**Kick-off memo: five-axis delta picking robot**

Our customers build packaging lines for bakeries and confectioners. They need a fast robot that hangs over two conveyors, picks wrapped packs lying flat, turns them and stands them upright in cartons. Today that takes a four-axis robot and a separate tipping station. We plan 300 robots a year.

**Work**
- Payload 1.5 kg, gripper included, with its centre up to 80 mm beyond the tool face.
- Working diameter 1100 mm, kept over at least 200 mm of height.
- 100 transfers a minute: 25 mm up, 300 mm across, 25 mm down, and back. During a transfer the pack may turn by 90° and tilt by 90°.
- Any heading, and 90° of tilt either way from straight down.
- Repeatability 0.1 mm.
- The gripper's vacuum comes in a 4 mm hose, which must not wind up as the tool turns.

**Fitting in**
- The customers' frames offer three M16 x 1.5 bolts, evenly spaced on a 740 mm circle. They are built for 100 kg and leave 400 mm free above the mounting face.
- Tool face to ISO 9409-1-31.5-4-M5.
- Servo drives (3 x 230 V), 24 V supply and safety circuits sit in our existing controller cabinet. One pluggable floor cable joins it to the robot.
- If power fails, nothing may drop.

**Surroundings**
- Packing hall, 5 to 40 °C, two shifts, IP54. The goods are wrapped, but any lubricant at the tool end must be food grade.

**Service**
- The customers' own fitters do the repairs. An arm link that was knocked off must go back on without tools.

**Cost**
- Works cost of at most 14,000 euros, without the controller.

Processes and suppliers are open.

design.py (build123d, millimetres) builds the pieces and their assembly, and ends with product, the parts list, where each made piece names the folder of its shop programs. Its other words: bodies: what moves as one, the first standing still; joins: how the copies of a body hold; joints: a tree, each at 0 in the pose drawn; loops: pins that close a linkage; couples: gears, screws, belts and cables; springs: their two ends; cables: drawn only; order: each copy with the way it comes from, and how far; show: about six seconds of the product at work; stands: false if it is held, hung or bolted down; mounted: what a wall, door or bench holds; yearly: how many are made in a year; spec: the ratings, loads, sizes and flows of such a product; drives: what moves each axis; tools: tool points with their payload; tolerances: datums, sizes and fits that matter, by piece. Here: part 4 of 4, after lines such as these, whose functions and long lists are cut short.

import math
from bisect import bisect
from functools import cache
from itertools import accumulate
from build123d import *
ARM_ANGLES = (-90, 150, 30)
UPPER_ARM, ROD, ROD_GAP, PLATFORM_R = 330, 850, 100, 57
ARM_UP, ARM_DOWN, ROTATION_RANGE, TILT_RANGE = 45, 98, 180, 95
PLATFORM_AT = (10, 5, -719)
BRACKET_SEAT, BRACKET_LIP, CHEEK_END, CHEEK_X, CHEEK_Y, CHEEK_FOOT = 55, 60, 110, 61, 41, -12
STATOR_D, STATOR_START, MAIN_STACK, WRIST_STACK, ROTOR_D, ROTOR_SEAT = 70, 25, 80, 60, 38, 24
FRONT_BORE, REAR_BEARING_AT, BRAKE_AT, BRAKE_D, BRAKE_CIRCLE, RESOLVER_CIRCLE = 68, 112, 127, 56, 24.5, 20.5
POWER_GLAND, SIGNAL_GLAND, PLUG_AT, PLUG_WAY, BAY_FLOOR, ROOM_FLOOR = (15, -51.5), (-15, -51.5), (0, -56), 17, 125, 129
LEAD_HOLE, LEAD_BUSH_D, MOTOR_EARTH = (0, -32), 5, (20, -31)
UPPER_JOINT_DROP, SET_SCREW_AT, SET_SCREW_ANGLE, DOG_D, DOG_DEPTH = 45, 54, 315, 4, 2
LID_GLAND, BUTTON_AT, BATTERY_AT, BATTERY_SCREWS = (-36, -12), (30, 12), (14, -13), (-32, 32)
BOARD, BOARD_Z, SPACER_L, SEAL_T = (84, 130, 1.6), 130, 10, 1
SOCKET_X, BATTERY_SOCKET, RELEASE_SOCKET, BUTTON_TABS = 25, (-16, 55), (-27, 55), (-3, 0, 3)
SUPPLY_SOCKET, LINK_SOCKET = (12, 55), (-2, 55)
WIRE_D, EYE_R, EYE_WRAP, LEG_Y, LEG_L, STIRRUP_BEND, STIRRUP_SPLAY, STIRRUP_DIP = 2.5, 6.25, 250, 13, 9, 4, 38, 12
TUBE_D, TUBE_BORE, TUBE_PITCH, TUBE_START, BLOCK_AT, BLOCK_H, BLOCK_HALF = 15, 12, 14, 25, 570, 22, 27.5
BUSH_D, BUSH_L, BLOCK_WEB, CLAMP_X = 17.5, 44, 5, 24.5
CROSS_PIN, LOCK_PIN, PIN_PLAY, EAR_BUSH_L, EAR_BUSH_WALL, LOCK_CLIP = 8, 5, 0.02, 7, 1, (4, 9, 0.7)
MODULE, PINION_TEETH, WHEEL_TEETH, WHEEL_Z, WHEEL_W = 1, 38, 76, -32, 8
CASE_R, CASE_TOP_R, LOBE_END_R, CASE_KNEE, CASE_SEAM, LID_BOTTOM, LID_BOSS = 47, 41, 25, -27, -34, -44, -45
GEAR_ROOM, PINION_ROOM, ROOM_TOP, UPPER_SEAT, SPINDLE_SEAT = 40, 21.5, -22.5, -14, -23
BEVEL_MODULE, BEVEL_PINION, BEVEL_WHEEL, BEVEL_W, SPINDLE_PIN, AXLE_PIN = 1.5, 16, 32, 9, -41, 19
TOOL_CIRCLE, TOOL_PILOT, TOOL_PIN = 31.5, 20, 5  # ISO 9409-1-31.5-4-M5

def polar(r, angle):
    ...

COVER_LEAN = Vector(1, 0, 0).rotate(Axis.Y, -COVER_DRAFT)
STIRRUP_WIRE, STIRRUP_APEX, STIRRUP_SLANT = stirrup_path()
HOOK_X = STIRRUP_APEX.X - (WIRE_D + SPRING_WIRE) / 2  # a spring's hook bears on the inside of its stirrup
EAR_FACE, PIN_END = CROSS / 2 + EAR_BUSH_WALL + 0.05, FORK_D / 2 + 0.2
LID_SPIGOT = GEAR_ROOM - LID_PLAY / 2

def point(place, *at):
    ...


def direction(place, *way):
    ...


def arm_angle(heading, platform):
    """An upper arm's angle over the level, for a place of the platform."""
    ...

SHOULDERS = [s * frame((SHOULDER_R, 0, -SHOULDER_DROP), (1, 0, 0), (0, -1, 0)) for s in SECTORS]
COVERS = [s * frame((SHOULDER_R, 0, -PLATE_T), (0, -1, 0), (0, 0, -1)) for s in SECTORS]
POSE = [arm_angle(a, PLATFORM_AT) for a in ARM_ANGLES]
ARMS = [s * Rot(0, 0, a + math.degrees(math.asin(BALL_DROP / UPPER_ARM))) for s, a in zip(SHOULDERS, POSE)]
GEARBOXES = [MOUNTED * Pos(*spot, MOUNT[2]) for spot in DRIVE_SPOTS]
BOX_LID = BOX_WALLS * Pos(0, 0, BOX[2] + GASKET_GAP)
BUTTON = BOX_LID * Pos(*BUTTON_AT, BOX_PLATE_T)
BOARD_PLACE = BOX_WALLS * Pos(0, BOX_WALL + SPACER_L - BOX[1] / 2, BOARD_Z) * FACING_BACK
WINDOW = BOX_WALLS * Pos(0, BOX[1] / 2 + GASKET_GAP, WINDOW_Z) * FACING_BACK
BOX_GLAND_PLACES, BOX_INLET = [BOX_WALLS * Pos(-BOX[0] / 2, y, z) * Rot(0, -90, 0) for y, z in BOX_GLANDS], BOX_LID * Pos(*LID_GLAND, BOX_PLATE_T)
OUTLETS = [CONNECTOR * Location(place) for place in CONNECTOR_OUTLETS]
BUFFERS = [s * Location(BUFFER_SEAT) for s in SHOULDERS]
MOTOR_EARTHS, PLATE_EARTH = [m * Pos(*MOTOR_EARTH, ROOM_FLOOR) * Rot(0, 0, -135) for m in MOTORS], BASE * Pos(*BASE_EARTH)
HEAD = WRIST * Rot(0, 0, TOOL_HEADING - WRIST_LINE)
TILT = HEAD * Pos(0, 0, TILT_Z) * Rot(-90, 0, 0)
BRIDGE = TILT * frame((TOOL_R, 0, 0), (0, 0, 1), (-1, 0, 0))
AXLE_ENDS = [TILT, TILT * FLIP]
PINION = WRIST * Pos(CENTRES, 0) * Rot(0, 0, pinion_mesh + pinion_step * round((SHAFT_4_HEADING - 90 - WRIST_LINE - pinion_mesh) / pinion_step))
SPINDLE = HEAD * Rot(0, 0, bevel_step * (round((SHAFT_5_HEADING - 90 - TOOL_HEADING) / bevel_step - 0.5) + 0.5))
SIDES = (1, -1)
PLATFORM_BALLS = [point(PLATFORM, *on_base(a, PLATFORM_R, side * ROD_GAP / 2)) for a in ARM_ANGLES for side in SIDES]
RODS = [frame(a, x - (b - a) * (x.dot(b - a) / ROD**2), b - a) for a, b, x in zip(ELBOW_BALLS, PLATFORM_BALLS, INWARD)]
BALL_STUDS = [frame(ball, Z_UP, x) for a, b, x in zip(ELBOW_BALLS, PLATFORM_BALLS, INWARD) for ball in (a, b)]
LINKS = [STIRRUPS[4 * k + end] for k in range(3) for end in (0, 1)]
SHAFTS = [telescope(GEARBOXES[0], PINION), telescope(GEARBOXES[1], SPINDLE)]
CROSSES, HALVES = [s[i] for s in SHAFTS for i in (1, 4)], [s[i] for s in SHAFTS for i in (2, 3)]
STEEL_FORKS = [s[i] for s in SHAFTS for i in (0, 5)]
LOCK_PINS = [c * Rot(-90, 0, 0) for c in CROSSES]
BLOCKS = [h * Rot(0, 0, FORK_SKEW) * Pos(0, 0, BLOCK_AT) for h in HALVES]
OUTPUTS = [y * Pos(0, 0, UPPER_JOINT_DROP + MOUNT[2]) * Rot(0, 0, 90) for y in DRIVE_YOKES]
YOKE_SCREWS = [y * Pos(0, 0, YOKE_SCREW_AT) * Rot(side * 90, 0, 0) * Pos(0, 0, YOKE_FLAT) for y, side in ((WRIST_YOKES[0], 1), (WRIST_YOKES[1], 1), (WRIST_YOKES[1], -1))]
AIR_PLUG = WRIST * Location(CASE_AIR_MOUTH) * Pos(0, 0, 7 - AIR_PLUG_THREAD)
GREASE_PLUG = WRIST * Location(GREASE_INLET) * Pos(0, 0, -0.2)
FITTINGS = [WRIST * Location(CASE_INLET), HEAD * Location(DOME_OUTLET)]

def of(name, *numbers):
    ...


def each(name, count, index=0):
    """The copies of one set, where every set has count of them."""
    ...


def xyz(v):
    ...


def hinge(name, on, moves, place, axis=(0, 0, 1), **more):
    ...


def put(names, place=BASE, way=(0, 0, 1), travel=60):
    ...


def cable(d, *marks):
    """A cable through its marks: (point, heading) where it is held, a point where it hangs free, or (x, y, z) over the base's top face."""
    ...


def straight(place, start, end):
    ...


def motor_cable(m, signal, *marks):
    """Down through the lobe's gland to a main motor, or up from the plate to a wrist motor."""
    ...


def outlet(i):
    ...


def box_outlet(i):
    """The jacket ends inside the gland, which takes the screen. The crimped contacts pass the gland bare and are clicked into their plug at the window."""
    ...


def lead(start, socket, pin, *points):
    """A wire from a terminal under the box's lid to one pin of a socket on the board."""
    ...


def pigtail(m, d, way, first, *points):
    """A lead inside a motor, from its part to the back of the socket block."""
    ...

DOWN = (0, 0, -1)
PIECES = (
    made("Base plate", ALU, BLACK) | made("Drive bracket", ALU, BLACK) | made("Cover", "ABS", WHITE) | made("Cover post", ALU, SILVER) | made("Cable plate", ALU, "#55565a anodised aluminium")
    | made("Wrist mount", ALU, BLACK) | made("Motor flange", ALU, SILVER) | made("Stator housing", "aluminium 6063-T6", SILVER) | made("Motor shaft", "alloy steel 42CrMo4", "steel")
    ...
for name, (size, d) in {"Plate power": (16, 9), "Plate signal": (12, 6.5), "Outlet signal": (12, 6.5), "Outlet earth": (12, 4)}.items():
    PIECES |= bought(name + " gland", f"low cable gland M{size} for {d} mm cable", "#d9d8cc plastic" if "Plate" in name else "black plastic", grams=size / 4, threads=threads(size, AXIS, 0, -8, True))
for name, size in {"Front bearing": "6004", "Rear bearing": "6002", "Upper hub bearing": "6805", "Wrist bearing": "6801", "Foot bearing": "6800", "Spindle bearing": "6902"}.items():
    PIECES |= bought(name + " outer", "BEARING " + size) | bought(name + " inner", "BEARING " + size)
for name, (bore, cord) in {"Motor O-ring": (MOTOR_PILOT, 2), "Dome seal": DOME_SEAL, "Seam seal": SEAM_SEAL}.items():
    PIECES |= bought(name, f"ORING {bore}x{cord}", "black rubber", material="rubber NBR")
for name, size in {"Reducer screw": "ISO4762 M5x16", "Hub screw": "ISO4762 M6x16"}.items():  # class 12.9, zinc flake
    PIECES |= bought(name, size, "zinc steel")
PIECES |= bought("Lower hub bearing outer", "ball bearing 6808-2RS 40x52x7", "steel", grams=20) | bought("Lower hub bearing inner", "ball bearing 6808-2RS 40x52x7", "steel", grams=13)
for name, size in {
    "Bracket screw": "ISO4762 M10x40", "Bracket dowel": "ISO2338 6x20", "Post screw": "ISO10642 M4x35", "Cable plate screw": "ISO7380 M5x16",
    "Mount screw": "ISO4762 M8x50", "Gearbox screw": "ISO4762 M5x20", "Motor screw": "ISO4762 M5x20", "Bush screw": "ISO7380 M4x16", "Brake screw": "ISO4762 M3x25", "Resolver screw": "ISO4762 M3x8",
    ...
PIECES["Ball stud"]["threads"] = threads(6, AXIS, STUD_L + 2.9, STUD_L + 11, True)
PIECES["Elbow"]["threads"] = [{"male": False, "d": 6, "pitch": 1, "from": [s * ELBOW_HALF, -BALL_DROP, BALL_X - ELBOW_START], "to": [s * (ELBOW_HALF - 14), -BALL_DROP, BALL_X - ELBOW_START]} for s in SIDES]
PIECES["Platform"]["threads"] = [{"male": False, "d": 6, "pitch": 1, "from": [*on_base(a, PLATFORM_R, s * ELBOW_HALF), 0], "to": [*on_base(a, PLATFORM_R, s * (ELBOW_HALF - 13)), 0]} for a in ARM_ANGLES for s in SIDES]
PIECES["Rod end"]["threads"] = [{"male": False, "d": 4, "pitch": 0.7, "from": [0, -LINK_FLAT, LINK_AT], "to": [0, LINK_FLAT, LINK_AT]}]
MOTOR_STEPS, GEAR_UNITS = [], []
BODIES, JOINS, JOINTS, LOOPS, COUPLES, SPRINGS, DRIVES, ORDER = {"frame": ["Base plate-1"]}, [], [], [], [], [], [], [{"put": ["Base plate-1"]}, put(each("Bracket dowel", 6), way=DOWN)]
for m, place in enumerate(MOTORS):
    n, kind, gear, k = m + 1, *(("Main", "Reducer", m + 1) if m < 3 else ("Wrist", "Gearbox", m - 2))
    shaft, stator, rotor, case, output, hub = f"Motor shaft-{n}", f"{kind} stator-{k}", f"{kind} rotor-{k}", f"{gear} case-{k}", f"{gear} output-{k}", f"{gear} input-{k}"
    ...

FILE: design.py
for k, (shoulder, arm) in enumerate(zip(SHOULDERS, ARMS)):
    n, balls = k + 1, of("Ball stud", 4 * k + 1, 4 * k + 3)
    BODIES[f"arm {n}"] = [f"Arm hub-{n}", f"Arm tube-{n}", f"Elbow-{n}", f"Reducer output-{n}", f"Hub dowel-{n}", *each("Hub screw", 7, k), *balls]
    JOINTS.append(hinge(f"shoulder {n}", "frame", f"arm {n}", shoulder * Pos(0, 0, BRACKET_SEAT), range=[round(-ARM_DOWN - POSE[k], 1), round(ARM_UP - POSE[k], 1)],
                        after={f"shoulder {j + 1}": round(-35 - POSE[j], 1) for j in range(3) if j != k}))
    DRIVES.append({"joint": f"shoulder {n}", "by": [f"Main stator-{n}", f"Main rotor-{n}"], "rated": 92, "peak": 250, "speed": 580, "brake": True})
    JOINS += [[f"Arm tube-{n}", f"Arm hub-{n}", "glue"], [f"Arm tube-{n}", f"Elbow-{n}", "glue"], *([d, "Base plate-1", "press"] for d in each("Bracket dowel", 2, k))]
    ORDER += [
        {"group": f"shoulder {n}", "steps": [{"put": [f"Drive bracket-{n}"]}, GEAR_UNITS[k], put(each("Reducer screw", 8, k), shoulder, travel=120), *MOTOR_STEPS[k]]},
        put(f"@shoulder {n}", way=DOWN), put(each("Bracket screw", 4, k)), put(f"Cover post-{n}", way=DOWN), put(each("Post screw", 2, k)), put(f"Cable plate-{n}"), put(each("Cable plate screw", 4, k)),
        put([f"Plate power gland-{n}", f"Plate signal gland-{n}"]), put(f"Stop block-{n}", shoulder, (1, 0, 0)), put(each("Stop screw", 2, k), shoulder, (1, 0, 0)), put(f"Stop buffer-{n}", BUFFERS[k], travel=30),
        {"group": f"arm {n}", "steps": [{"put": [f"Arm hub-{n}"]}, put(f"Hub dowel-{n}", arm), put(f"Arm tube-{n}", arm, (1, 0, 0)), put(f"Elbow-{n}", arm, (1, 0, 0)), put(balls[0], arm), put(balls[1], arm, DOWN)]}]
    JOINS.append([f"Hub dowel-{n}", f"Arm hub-{n}", "press"])

# Wrist drives and electrics
ORDER += [
    {"group": "wrist drives", "steps": [{"put": ["Wrist mount-1"]}, *GEAR_UNITS[3:], put(each("Gearbox screw", 8), way=DOWN), *(put(f"Gearbox key-{s + 1}", OUTPUTS[s], (1, 0, 0), 8) for s in (0, 1))]},
    put("@wrist drives"), put(each("Mount screw", 4), travel=190), *MOTOR_STEPS[3], *MOTOR_STEPS[4],
    {"group": "board", "steps": [{"put": ["Measurement board-1"]}, put(each("Board spacer", 6), BOARD_PLACE, DOWN), put(each("Board screw", 6), BOARD_PLACE)]},
    {"group": "lid", "steps": [{"put": ["Box lid-1"]}, put("Battery-1", way=DOWN), put(of("Sealing washer", 7, 8)), put(each("Battery screw", 2)), put(["Brake release button-1", "Lid gland-1"])]},
    {"group": "box", "steps": [{"put": ["Box profile-1"]}, put(each("Box gland", 5), way=(-1, 0, 0)), {"put": ["@board"], "path": [[0, 8, 0], [0, 0, 190]]}, put(each("Sealing washer", 6), way=(0, -1, 0)),
                               put(each("Spacer screw", 6), way=(0, -1, 0)), put("Box gasket-1", way=DOWN), put("Box foot-1", way=DOWN), put(each("Box screw", 4), way=DOWN), put("Box gasket-2"), put("@lid"), put(each("Box screw", 4, 1))]},
    put("@box", travel=300), put(each("Foot screw", 4)), put(["Base connector-1", "Connector lever-1", "Floor plug-1"]), put(each("Connector screw", 4)), put("Plug gland-1", way=(-1, 0, 0), travel=12),
    *(put(gland, place, travel=20) for gland, place in zip([*each("Outlet power gland", 5), "Outlet signal gland-1", "Outlet earth gland-1"], OUTLETS)),
    put("Base earth terminal-1"), put("Base earth screw-1"), put("Window gasket-1", WINDOW), put("Box cover-1", WINDOW), put(each("Window screw", 8), WINDOW),
    *(step for k in range(3) for step in (put(f"@arm {k + 1}", ARMS[k], DOWN, 20), put(each("Hub screw", 7, k), ARMS[k], DOWN)))]

# Telescopic shafts. Their stroke covers the workspace, to which the controller holds the platform; past it the bushes' collars and the plugs' washers stop them.
SWAY, JOINT_LEAN = 42, 45  # of the rods, and of the universal joints, which lean 44 at the rim of the workspace
for s, (wrist_yoke, low_cross, lower, upper, high_cross, drive_yoke) in enumerate(SHAFTS):
    n, low, high = s + 4, 2 * s, 2 * s + 1
    BODIES[f"drive yoke {n}"] = [f"Drive yoke-{s + 1}", f"Gearbox output-{s + 1}", f"Gearbox key-{s + 1}", f"Yoke set screw-{s + 1}", *each("Cross pin bush", 2, high)]
    for name, h, steel in (("lower", low, f"Wrist yoke-{s + 1}"), ("upper", high, f"Drive yoke-{s + 1}")):
        yoke, block, cross, pin, lock, clip = (f"{piece}-{h + 1}" for piece in ("Tube yoke", "Guide block", "Cross block", "Cross pin", "Lock pin", "Lock clip"))
        BODIES[f"{name} cross {n}"] = [cross, pin, lock, clip]
        BODIES[f"{name} half {n}"] = [yoke, block, *(c for piece in ("Shaft tube", "Tube plug", "Plug washer", "Plug screw", "Guide bush", "Block screw", "Lock pin bush") for c in each(piece, 2, h))]
        for tube, plug, bush in zip(*(each(piece, 2, h) for piece in ("Shaft tube", "Tube plug", "Guide bush"))):
            JOINS += [[tube, yoke, "glue"], [plug, tube, "glue"], [tube, block, "clamp"], [bush, block, "press"], [bush, block, "snap"]]
            ORDER.append({"group": f"plugged {tube}", "steps": [{"put": [tube]}, put(plug, HALVES[h])]})
        JOINS += [[pin, cross, "glue"], [lock, cross, "glue"], *([bush, steel, "press"] for bush in each("Cross pin bush", 2, h)), *([bush, yoke, "press"] for bush in each("Lock pin bush", 2, h))]
        bushed = lambda kind, fork: [{"put": [bush], "path": [xyz(direction(fork, -side * EAR_BUSH_L, 0, 0)), xyz(direction(fork, 0, 0, -20))]} for bush, side in zip(each(kind, 2, h), SIDES)]
        ORDER += [{"group": f"block {h + 1}", "steps": [{"put": [block]}, put(each("Guide bush", 2, h), HALVES[h], DOWN)]},
                  {"group": f"fork {h + 1}", "steps": [{"put": [yoke]}, *bushed("Lock pin bush", HALVES[h])]},
                  {"group": f"joint {h + 1}", "steps": [{"put": [steel]}, *bushed("Cross pin bush", STEEL_FORKS[h]), put(cross, STEEL_FORKS[h], DOWN, 30), put(pin, CROSSES[h], (1, 0, 0), 40)]}]
    length = (upper.position - lower.position).length
    JOINTS += [
        hinge(f"shaft {n}", "frame", f"drive yoke {n}", GEARBOXES[s]), hinge(f"upper pins {n}", f"drive yoke {n}", f"upper cross {n}", drive_yoke, (1, 0, 0), range=[-JOINT_LEAN, JOINT_LEAN]),
        hinge(f"upper fork {n}", f"upper cross {n}", f"upper half {n}", upper, (1, 0, 0), range=[-JOINT_LEAN, JOINT_LEAN]),
        {**hinge(f"telescope {n}", f"upper half {n}", f"lower half {n}", upper * Pos(0, 0, length / 2)), "type": "slide", "range": [round(BLOCK_AT + BUSH_L / 2 + TUBE_START - length, 2), round(2 * BLOCK_AT - BUSH_L / 2 - BLOCK_H / 2 - length, 2)]},
        hinge(f"lower fork {n}", f"lower half {n}", f"lower cross {n}", lower, (1, 0, 0), range=[-JOINT_LEAN, JOINT_LEAN])]
    LOOPS += [{"between": [f"lower cross {n}", ("pinion", "spindle")[s]], "at": xyz(point(wrist_yoke, side * (EAR_FACE + 2), 0, 0)), "axis": xyz(direction(wrist_yoke, 1, 0, 0))} for side in SIDES]
    tubes = lambda h: [put(f"@plugged {tube}", HALVES[h], DOWN, 620) for tube in each("Shaft tube", 2, h)]
    ORDER += [{"group": f"shaft {n}", "steps": [
        {"put": [f"@block {high + 1}"]}, *tubes(high), put(f"@block {low + 1}", lower, travel=100), *tubes(low),
        *(put(each(piece, 2, h), HALVES[h]) for h in (high, low) for piece in ("Plug washer", "Plug screw")), *(put(f"@fork {h + 1}", HALVES[h], DOWN) for h in (high, low)),
        *(put(f"Block screw-{2 * h + i + 1}", BLOCKS[h], (0, -side, 0), 30) for h in (low, high) for i, side in enumerate(SIDES)),
        *(step for h in (high, low) for step in (put(f"@joint {h + 1}", HALVES[h], DOWN, 40), put(f"Lock pin-{h + 1}", LOCK_PINS[h], travel=45), put(f"Lock clip-{h + 1}", LOCK_PINS[h], (-1, 0, 0), 25)))]},
        put(f"@shaft {n}", way=DOWN, travel=50), put(f"Yoke set screw-{s + 1}", drive_yoke, (*polar(1, SET_SCREW_ANGLE), 0), 14)]

# Wrist
rings = lambda name, n: of(name + " outer", n) + of(name + " inner", n)
BODIES["platform"] = ["Platform-1", "Gear case-1", "Case lid-1", "Lid dowel-1", "Hub seal-1", "Air fitting-1", "Fitting collar-1", "Upper hub bearing outer-1", "Lower hub bearing outer-1", "Wrist bearing outer-1", "Foot bearing outer-1",
                      "Swivel seal-1", "Seam seal-1", "Air plug-1", "Grease plug-1", *each("Platform dowel", 2), *each("Shaft seal", 2), *each("Case screw", 4), *each("Lid screw", 2), *each("Lid rim screw", 4), *of("Ball stud", *range(2, 13, 2))]
BODIES["pinion"] = ["Pinion shaft-1", "Wrist yoke-1", "Input key-1", "Shaft 4 screw-1", "Wrist bearing inner-1", "Foot bearing inner-1", *each("Cross pin bush", 2)]
BODIES["head"] = ["Rotor hub-1", "Spur wheel-1", "Wheel pin-1", "Wrist dome-1", "Dome seal-1", "Dome pin-1", "Air fitting-2", "Fitting collar-2", "Upper hub bearing inner-1", "Lower hub bearing inner-1", "Spindle bearing outer-1",
                  *of("Wrist bearing outer", 2, 3, 4), *each("Shaft seal", 2, 1), *each("Wheel screw", 4), *each("Dome screw", 6)]
BODIES["spindle"] = ["Spindle-1", "Wrist yoke-2", "Input key-2", "Bevel pinion-1", "Pinion pin-1", "Circlip-1", "Wrist bearing inner-2", "Spindle bearing inner-1", *each("Shaft 5 screw", 2), *each("Shaft 5 washer", 2), *each("Cross pin bush", 2, 2)]
BODIES["tool"] = ["Tilt axle-1", "Bevel wheel-1", "Tool bridge-1", *of("Wrist bearing inner", 3, 4), *of("Circlip", 2, 3), *each("Axle pin", 3), *each("Side link", 2), *each("Link screw", 2), *each("Bridge screw", 4)]
JOINS += [[a, b, "press"] for a, b in (
    ("Shaft seal-1", "Gear case-1"), ("Shaft seal-2", "Gear case-1"), ("Shaft seal-3", "Wrist dome-1"), ("Shaft seal-4", "Wrist dome-1"), ("Hub seal-1", "Case lid-1"), ("Lid dowel-1", "Case lid-1"), ("Wheel pin-1", "Spur wheel-1"),
    ("Swivel seal-1", "Case lid-1"), ("Dome pin-1", "Wrist dome-1"), *((pin, "Platform-1") for pin in each("Platform dowel", 2)), ("Spindle bearing inner-1", "Bevel pinion-1"),
    ("Pinion pin-1", "Spindle-1"), *((pin, "Tilt axle-1") for pin in each("Axle pin", 3)),
    ("Wrist bearing outer-2", "Rotor hub-1"), ("Spindle bearing outer-1", "Rotor hub-1"), ("Wrist bearing outer-3", "Wrist dome-1"), ("Wrist bearing outer-4", "Wrist dome-1"),
    ("Upper hub bearing outer-1", "Gear case-1"), ("Wrist bearing outer-1", "Gear case-1"), ("Lower hub bearing outer-1", "Case lid-1"), ("Foot bearing outer-1", "Case lid-1"))]
JOINS += [[link, "Tilt axle-1", "clamp"] for link in each("Side link", 2)]

# The tilt axle lies with both ends on V-blocks, outside the dome, while the bevel wheel's pin is driven; its bearings go in afterwards
ORDER += [
    {"group": "spindle", "steps": [{"put": ["Spindle-1"]}, put("Bevel pinion-1", way=DOWN), put("Pinion pin-1", SPINDLE, (0, 1, 0), 30), put(rings("Spindle bearing", 1), travel=80)]},
    {"group": "hub", "steps": [{"put": ["Rotor hub-1"]}, put("@spindle", way=DOWN, travel=90), put(rings("Wrist bearing", 2)), put("Circlip-1")]},
    {"group": "case lid", "steps": [{"put": ["Case lid-1"]}, put(rings("Lower hub bearing", 1)), put(rings("Foot bearing", 1)), put(["Hub seal-1", "Swivel seal-1"], way=DOWN), put(["Lid dowel-1", "Seam seal-1"])]},
    {"group": "case", "steps": [{"put": ["Gear case-1"]}, put(rings("Upper hub bearing", 1), way=DOWN), put(rings("Wrist bearing", 1), way=DOWN), put("Grease plug-1", GREASE_PLUG, travel=20), put("Air plug-1", AIR_PLUG, travel=20)]},
    {"group": "platform", "steps": [{"put": ["Platform-1"]}, put(each("Platform dowel", 2), way=DOWN)]},
    {"group": "wrist", "steps": [
        {"put": ["Wrist dome-1"]}, put("Dome pin-1"), {"put": ["Bevel wheel-1"], "path": [xyz(direction(TILT, 0, 0, -8)), [0, 0, 70]]}, put("Tilt axle-1", TILT, travel=120), put("Axle pin-1"),
        *(step for i, end in enumerate(AXLE_ENDS) for step in (put(rings("Wrist bearing", 3 + i), end), put(f"Circlip-{2 + i}", end), put(f"Shaft seal-{3 + i}", end))),
        put("Dome seal-1"), put("@hub"), put(each("Dome screw", 6)), put("@case lid", travel=80), put("Spur wheel-1", travel=70), put(each("Wheel screw", 4)), put("Wheel pin-1"), put("Pinion shaft-1"),
        put("@case", travel=70), put(each("Lid screw", 2) + each("Lid rim screw", 4), way=DOWN), put(each("Shaft seal", 2)),
        put("Input key-1", PINION, (1, 0, 0), 10), put("Input key-2", SPINDLE, (1, 0, 0), 10),
        *(put([f"Air fitting-{i + 1}", f"Fitting collar-{i + 1}"], FITTINGS[i], travel=20) for i in (0, 1)),
        *(step for i, end in enumerate(AXLE_ENDS) for step in (put(f"Side link-{i + 1}", end), put([f"Link screw-{i + 1}", f"Axle pin-{i + 2}"], TILT, (0, 1, 0), 50))),
        put("Tool bridge-1", BRIDGE, DOWN), put(each("Bridge screw", 4), BRIDGE, DOWN), put("@platform"), put(each("Case screw", 4)), *(put(f"Ball stud-{i + 1}", BALL_STUDS[i], DOWN, 14) for i in range(1, 12, 2))]},
    put("@wrist", way=DOWN), put("Shaft 4 screw-1", YOKE_SCREWS[0], travel=20), *(put(f"Shaft 5 {part}-{i}", YOKE_SCREWS[i], travel=12) for i in (1, 2) for part in ("washer", "screw"))]

# Rods and their spring links
BALL_RANGE = {"tilt": [-SWAY, SWAY], "lean": [-SWAY, SWAY], "turn": [-110, 110]}
for r, rod in enumerate(RODS):
    name, ends = f"rod {r + 1}", each("Rod end", 2, r)
    BODIES[name] = [f"Rod tube-{r + 1}", *ends, *each("Cup liner", 2, r), *each("Spring bush", 4, r), *each("Bush screw", 4, r)]
    JOINS += [j for end, liner in zip(ends, each("Cup liner", 2, r)) for j in ([end, f"Rod tube-{r + 1}", "glue"], [liner, end, "press"])]
    JOINTS.append({**hinge(f"elbow {r + 1}", f"arm {r // 2 + 1}", name, BALL_STUDS[2 * r]), "type": "ball", "range": BALL_RANGE})
    if r:
        LOOPS.append({"type": "ball", "between": [name, "platform"], "at": xyz(PLATFORM_BALLS[r]), "axis": xyz(direction(rod, 0, 0, 1))})
    ORDER += [{"group": name, "steps": [{"put": [f"Rod tube-{r + 1}"]}, put(ends[0], rod, DOWN), put(ends[1], rod), put(each("Cup liner", 2, r), rod, (1, 0, 0)), put(each("Stirrup", 2, r), rod, (1, 0, 0)),
                                        *(put(of(part, 4 * r + a, 4 * r + b), rod, (0, side, 0)) for a, b, side in ((1, 4, -1), (2, 3, 1)) for part in ("Spring bush", "Bush screw"))]}, put(f"@{name}", rod, (-1, 0, 0), 25)]
JOINTS.append({**hinge("platform ball", "rod 1", "platform", BALL_STUDS[1]), "type": "ball", "range": BALL_RANGE})
for i, link in enumerate(LINKS):
    k, name, spring = i // 2, f"spring link {i + 1}", f"Rod spring-{i + 1}"
    stirrups = of("Stirrup", 4 * k + i % 2 + 1, 4 * k + i % 2 + 3)
    BODIES[name] = [*stirrups, spring]
    JOINTS.append(hinge(name, f"rod {2 * k + 1}", name, link, (0, 1, 0), range=[-SWAY, SWAY]))
    LOOPS += [{"between": [name, f"rod {2 * k + 2}"], "at": xyz(point(link, ROD_GAP, side * LEG_Y, 0)), "axis": xyz(direction(link, 0, 1, 0))} for side in SIDES]
    SPRINGS.append({"copy": spring, "from": [name, xyz(point(link, HOOK_X, 0, STIRRUP_APEX.Z))], "to": [name, xyz(point(link, ROD_GAP - HOOK_X, 0, STIRRUP_APEX.Z))]})
    ORDER.append(put(spring, link, (0, -1, 0), 120))
JOINTS += [
    hinge("pinion", "platform", "pinion", PINION * Pos(0, 0, WHEEL_Z)), hinge("rotation", "platform", "head", HEAD * Pos(0, 0, WHEEL_Z), range=[-ROTATION_RANGE, ROTATION_RANGE]),
    hinge("spindle", "head", "spindle", SPINDLE * Pos(0, 0, WHEEL_Z)), hinge("tilt", "head", "tool", TILT, range=[90 - TILT_RANGE, 90 + TILT_RANGE])]
COUPLES += [{"follows": "pinion", "drive": "rotation", "ratio": -WHEEL_TEETH / PINION_TEETH, "between": ["Pinion shaft-1", "Spur wheel-1"]},
            {"follows": "spindle", "drive": "tilt", "ratio": -BEVEL_WHEEL / BEVEL_PINION, "between": ["Bevel pinion-1", "Bevel wheel-1"]}]
# The controller holds both wrist motors to the torque that the telescopic shafts and the gears bear, and both axes to 600 degrees a second with ramps of 0.1 s. Rotation has no stop: its range is the controller's.
DRIVES += [{"joint": "rotation", "by": ["Wrist stator-1", "Wrist rotor-1"], "rated": 16, "peak": 16, "speed": 600, "brake": True},
           {"joint": "tilt", "by": ["Wrist stator-2", "Wrist rotor-2"], "rated": 12.5, "peak": 12.5, "speed": 600, "brake": True, "with": "rotation"}]
for n, cover in enumerate(COVERS, 1):
    JOINS.append([f"Cover sleeve-{n}", f"Cover-{n}", "press"])
    ORDER += [{"group": f"cover {n}", "steps": [{"put": [f"Cover-{n}"]}, put(f"Cover sleeve-{n}", cover, COVER_LEAN, 20)]}, put(f"@cover {n}", cover, (1, 0, 0), 380), put(f"Cover screw-{n}", cover, COVER_LEAN, 20)]

# Supply, all from the controller and behind its breakers and fuses, through the base connector:
#   3 x 230 V from five servo drives, 5 A rated and 14 A peak each: through the 16 A poles and five screened cables 4 x 1.5 mm2 with earth, straight to the motors' sockets
#   earth: from each motor's socket to a screw of its own in the terminal housing, and from the connector to a screw of its own in the base plate.
#     The tie screws clamp terminal housing, stator housing and flange together on faces that are bare on both sides and wiped with contact grease; the core is shrunk into the bare bore.
#     Three screws with serrated washers bond the gland plate. Each motor is tested from its earth pin to housing, flange and glands: 0.1 ohm at most, at 10 A.
#   screens of the five power cables: clamped all round at both ends by EMC glands in bare threads, in the motor's gland plate and in the connector's housing, which its earth contact bonds
#   24 V 2.5 A for logic and brake release, 24 V 2.1 A switched for the brakes, RS-422 and the thermistor loop: one cable to J1 and J2 of the measurement board
#   3.6 V from the battery to J8, for the turn counters
# Resolver, thermistor and brake of motor 1 to 5: one cable of screened pairs each from J3 to J7. The release button on J9 feeds the brakes from the logic supply.
# The stop buttons and both safety circuits are the controller's: they cut the five drives and the brake supply.
CABLES = [
    motor_cable(0, 0, *outlet(1), (211, -184, 86), (188, -195, 87), (100, -178, 86), (20, -170, 70), (-40, -180, 30), (-81, -214, 7), (-112, -240, 20), (-143, -249, 44), (-163, -250, 44), (-179, -251, 33)),
    motor_cable(1, 0, *outlet(3), (215, -20, 60), (165, 70, 20), (110, 160, 12), (20, 205, 12), (-48, 241, 20), (-93, 265, 47), (-116, 280, 39)),
    motor_cable(2, 0, *outlet(0), (274, -99, 97), (295, -70, 78), (299, -47, 58)),
    motor_cable(3, 0, *outlet(2), (218, -186, 61), (192, -195, 65), (130, -176, 64), (87, -160, 52), (45, -142, 66), (10, -130, 105), (6, -124, 150), (28, -110, 195)),
    motor_cable(4, 0, *outlet(4), (211, -53, 26), (180, -47, 16), (130, -100, 8), (95, -150, 8), (10, -160, 14), (-65, -135, 40), (-104, -100, 92), (-100, -78, 160)),
    motor_cable(0, 1, *box_outlet(1), (-80, 92, 208), (-118, 58, 298), (-150, 20, 270), (-162, -30, 200), (-178, -105, 115), (-192, -165, 60), (-207, -218, 45), (-212, -243, 34)),
    motor_cable(1, 1, *box_outlet(3), (-75, 115, 104), (-92, 190, 74), (-104, 270, 56), (-109, 302, 40)),
    motor_cable(2, 1, *box_outlet(4), (-68, 96, 73), (-58, 141, 48), (0, 150, 38), (130, 130, 30), (230, 35, 30), (277, -17, 60), (307, -46, 62)),
    motor_cable(3, 1, *box_outlet(2), (-78, 76, 176), (-112, 50, 268), (-140, 24, 258), (-149, -8, 200), (-148, -62, 128), (-122, -122, 68), (-40, -150, 40), (22, -126, 72), (34, -112, 130), (24, -100, 185)),
    motor_cable(4, 1, *box_outlet(0), (-72, 78, 230), (-106, 48, 315), (-137, 21, 297), (-150, -3, 235), (-167, -40, 159), (-171, -72, 110), (-149, -90, 106), (-122, -85, 128), (-113, -62, 190)),
    cable(6.5, *outlet(5), (241, -20, 52), (190, 50, 110), (130, 80, 215), (78, 78, 285), (36, 74, 298), *straight(BOX_INLET, 23, -7), (point(BOARD_PLACE, *SUPPLY_SOCKET, BOARD[2] + 9), Vector(2, 0, -3))),
    *(lead(point(BUTTON, x, 0, -25), RELEASE_SOCKET, 1 - i, (-28.5 - x, 62, 24)) for i, x in enumerate(BUTTON_TABS)),
    *(lead(point(BOX_LID, BATTERY_AT[0] - 2 * side, BATTERY_AT[1] + 6, -20), BATTERY_SOCKET, side / 2, (1.5 * side - 15, 71, 14), (1.5 * side - 16, 61.5, 19.5)) for side in SIDES),
    cable(4, *outlet(6), (231, -184, 20), (point(PLATE_EARTH, 12, 0, 2.5), direction(PLATE_EARTH, -1, 0, 0))),
]
for m, stack in enumerate([MAIN_STACK] * 3 + [WRIST_STACK] * 2):
    CABLES += [pigtail(m, 3, (0, 0, 1), (0, -31, STATOR_START + stack), (*LEAD_HOLE, REAR_BEARING_AT + 1), (*LEAD_HOLE, ROOM_FLOOR + 2), (0, -32, 148), (0, -35.5, 156.5), (0, -46, 160)),  # phases and thermistor
               pigtail(m, 1.5, (-1, -2, 0), (-12, -24, 143), (-14.5, -31, 147), (-14, -35, 156), (-12, -46, 161)),  # brake
               pigtail(m, 2, (-1, -3, 0), (-5, -15, 160), (-7, -30, 160), (-7, -46, 160)),  # resolver
               pigtail(m, 2, (-1, -1, 0), (12.9, -38.1, ROOM_FLOOR + 2.5), (7.5, -42, 137), (7, -37, 148), (7, -38, 157), (7, -46, 160))]  # earth


def visit(x, y, z, rotation, tilt, seconds):
    angles = {f"shoulder {k + 1}": round(arm_angle(a, (x, y, z)) - POSE[k], 1) for k, a in enumerate(ARM_ANGLES)}
    return {"move": {**angles, "rotation": rotation, "tilt": tilt}, "seconds": seconds}


product = {
    "name": "Five-axis delta picking robot",
    "yearly": 300,
    "pieces": PIECES,
    "bodies": BODIES,
    "joins": JOINS,
    "joints": JOINTS,
    "loops": LOOPS,
    "couples": COUPLES,
    "springs": SPRINGS,
    "drives": DRIVES,
    "tools": [{"on": "Tool bridge-1", "at": xyz(BRIDGE.position), "payload_kg": 1.5}],
    "cables": CABLES,
    "order": ORDER,
    "show": [visit(-280, -60, -860, 0, 90, 1), visit(-280, -60, -990, 0, 90, 0.6), visit(-280, -60, -860, 0, 90, 0.6), visit(300, 40, -860, 150, 0, 1.3),
             visit(300, 40, -980, 150, 0, 0.6), visit(300, 40, -860, 150, 0, 0.6), visit(*PLATFORM_AT, 0, 0, 1.3)],
    "tolerances": {"Gear case": {"features": [{"at": [-GEAR_ROOM, 0, CASE_SEAM + 0.4], "size": "H7", "position": 0.02}]},
                   "Case lid": {"features": [{"at": [-LID_SPIGOT, 0, CASE_SEAM + 0.4], "size": "h7", "position": 0.02}]},
                   "Stator housing": {"features": [{"at": [STATOR_D / 2, 0, STATOR_START + WRIST_STACK / 2], "size": "JS7"}]}},
    "stands": False,
    "mounted": ["Base plate-1"],
    "spec": {"grams": 86000, "ip": 54, "volts": 230, "watts": 4500, "mates": [["Tool bridge-1", f"PCD {TOOL_CIRCLE}"]],
             "flows": [{"of": "air", "bar": 1, "in": xyz(point(FITTINGS[0], 0, 0, -7)), "out": xyz(point(FITTINGS[1], 0, 0, -7))}]},
}
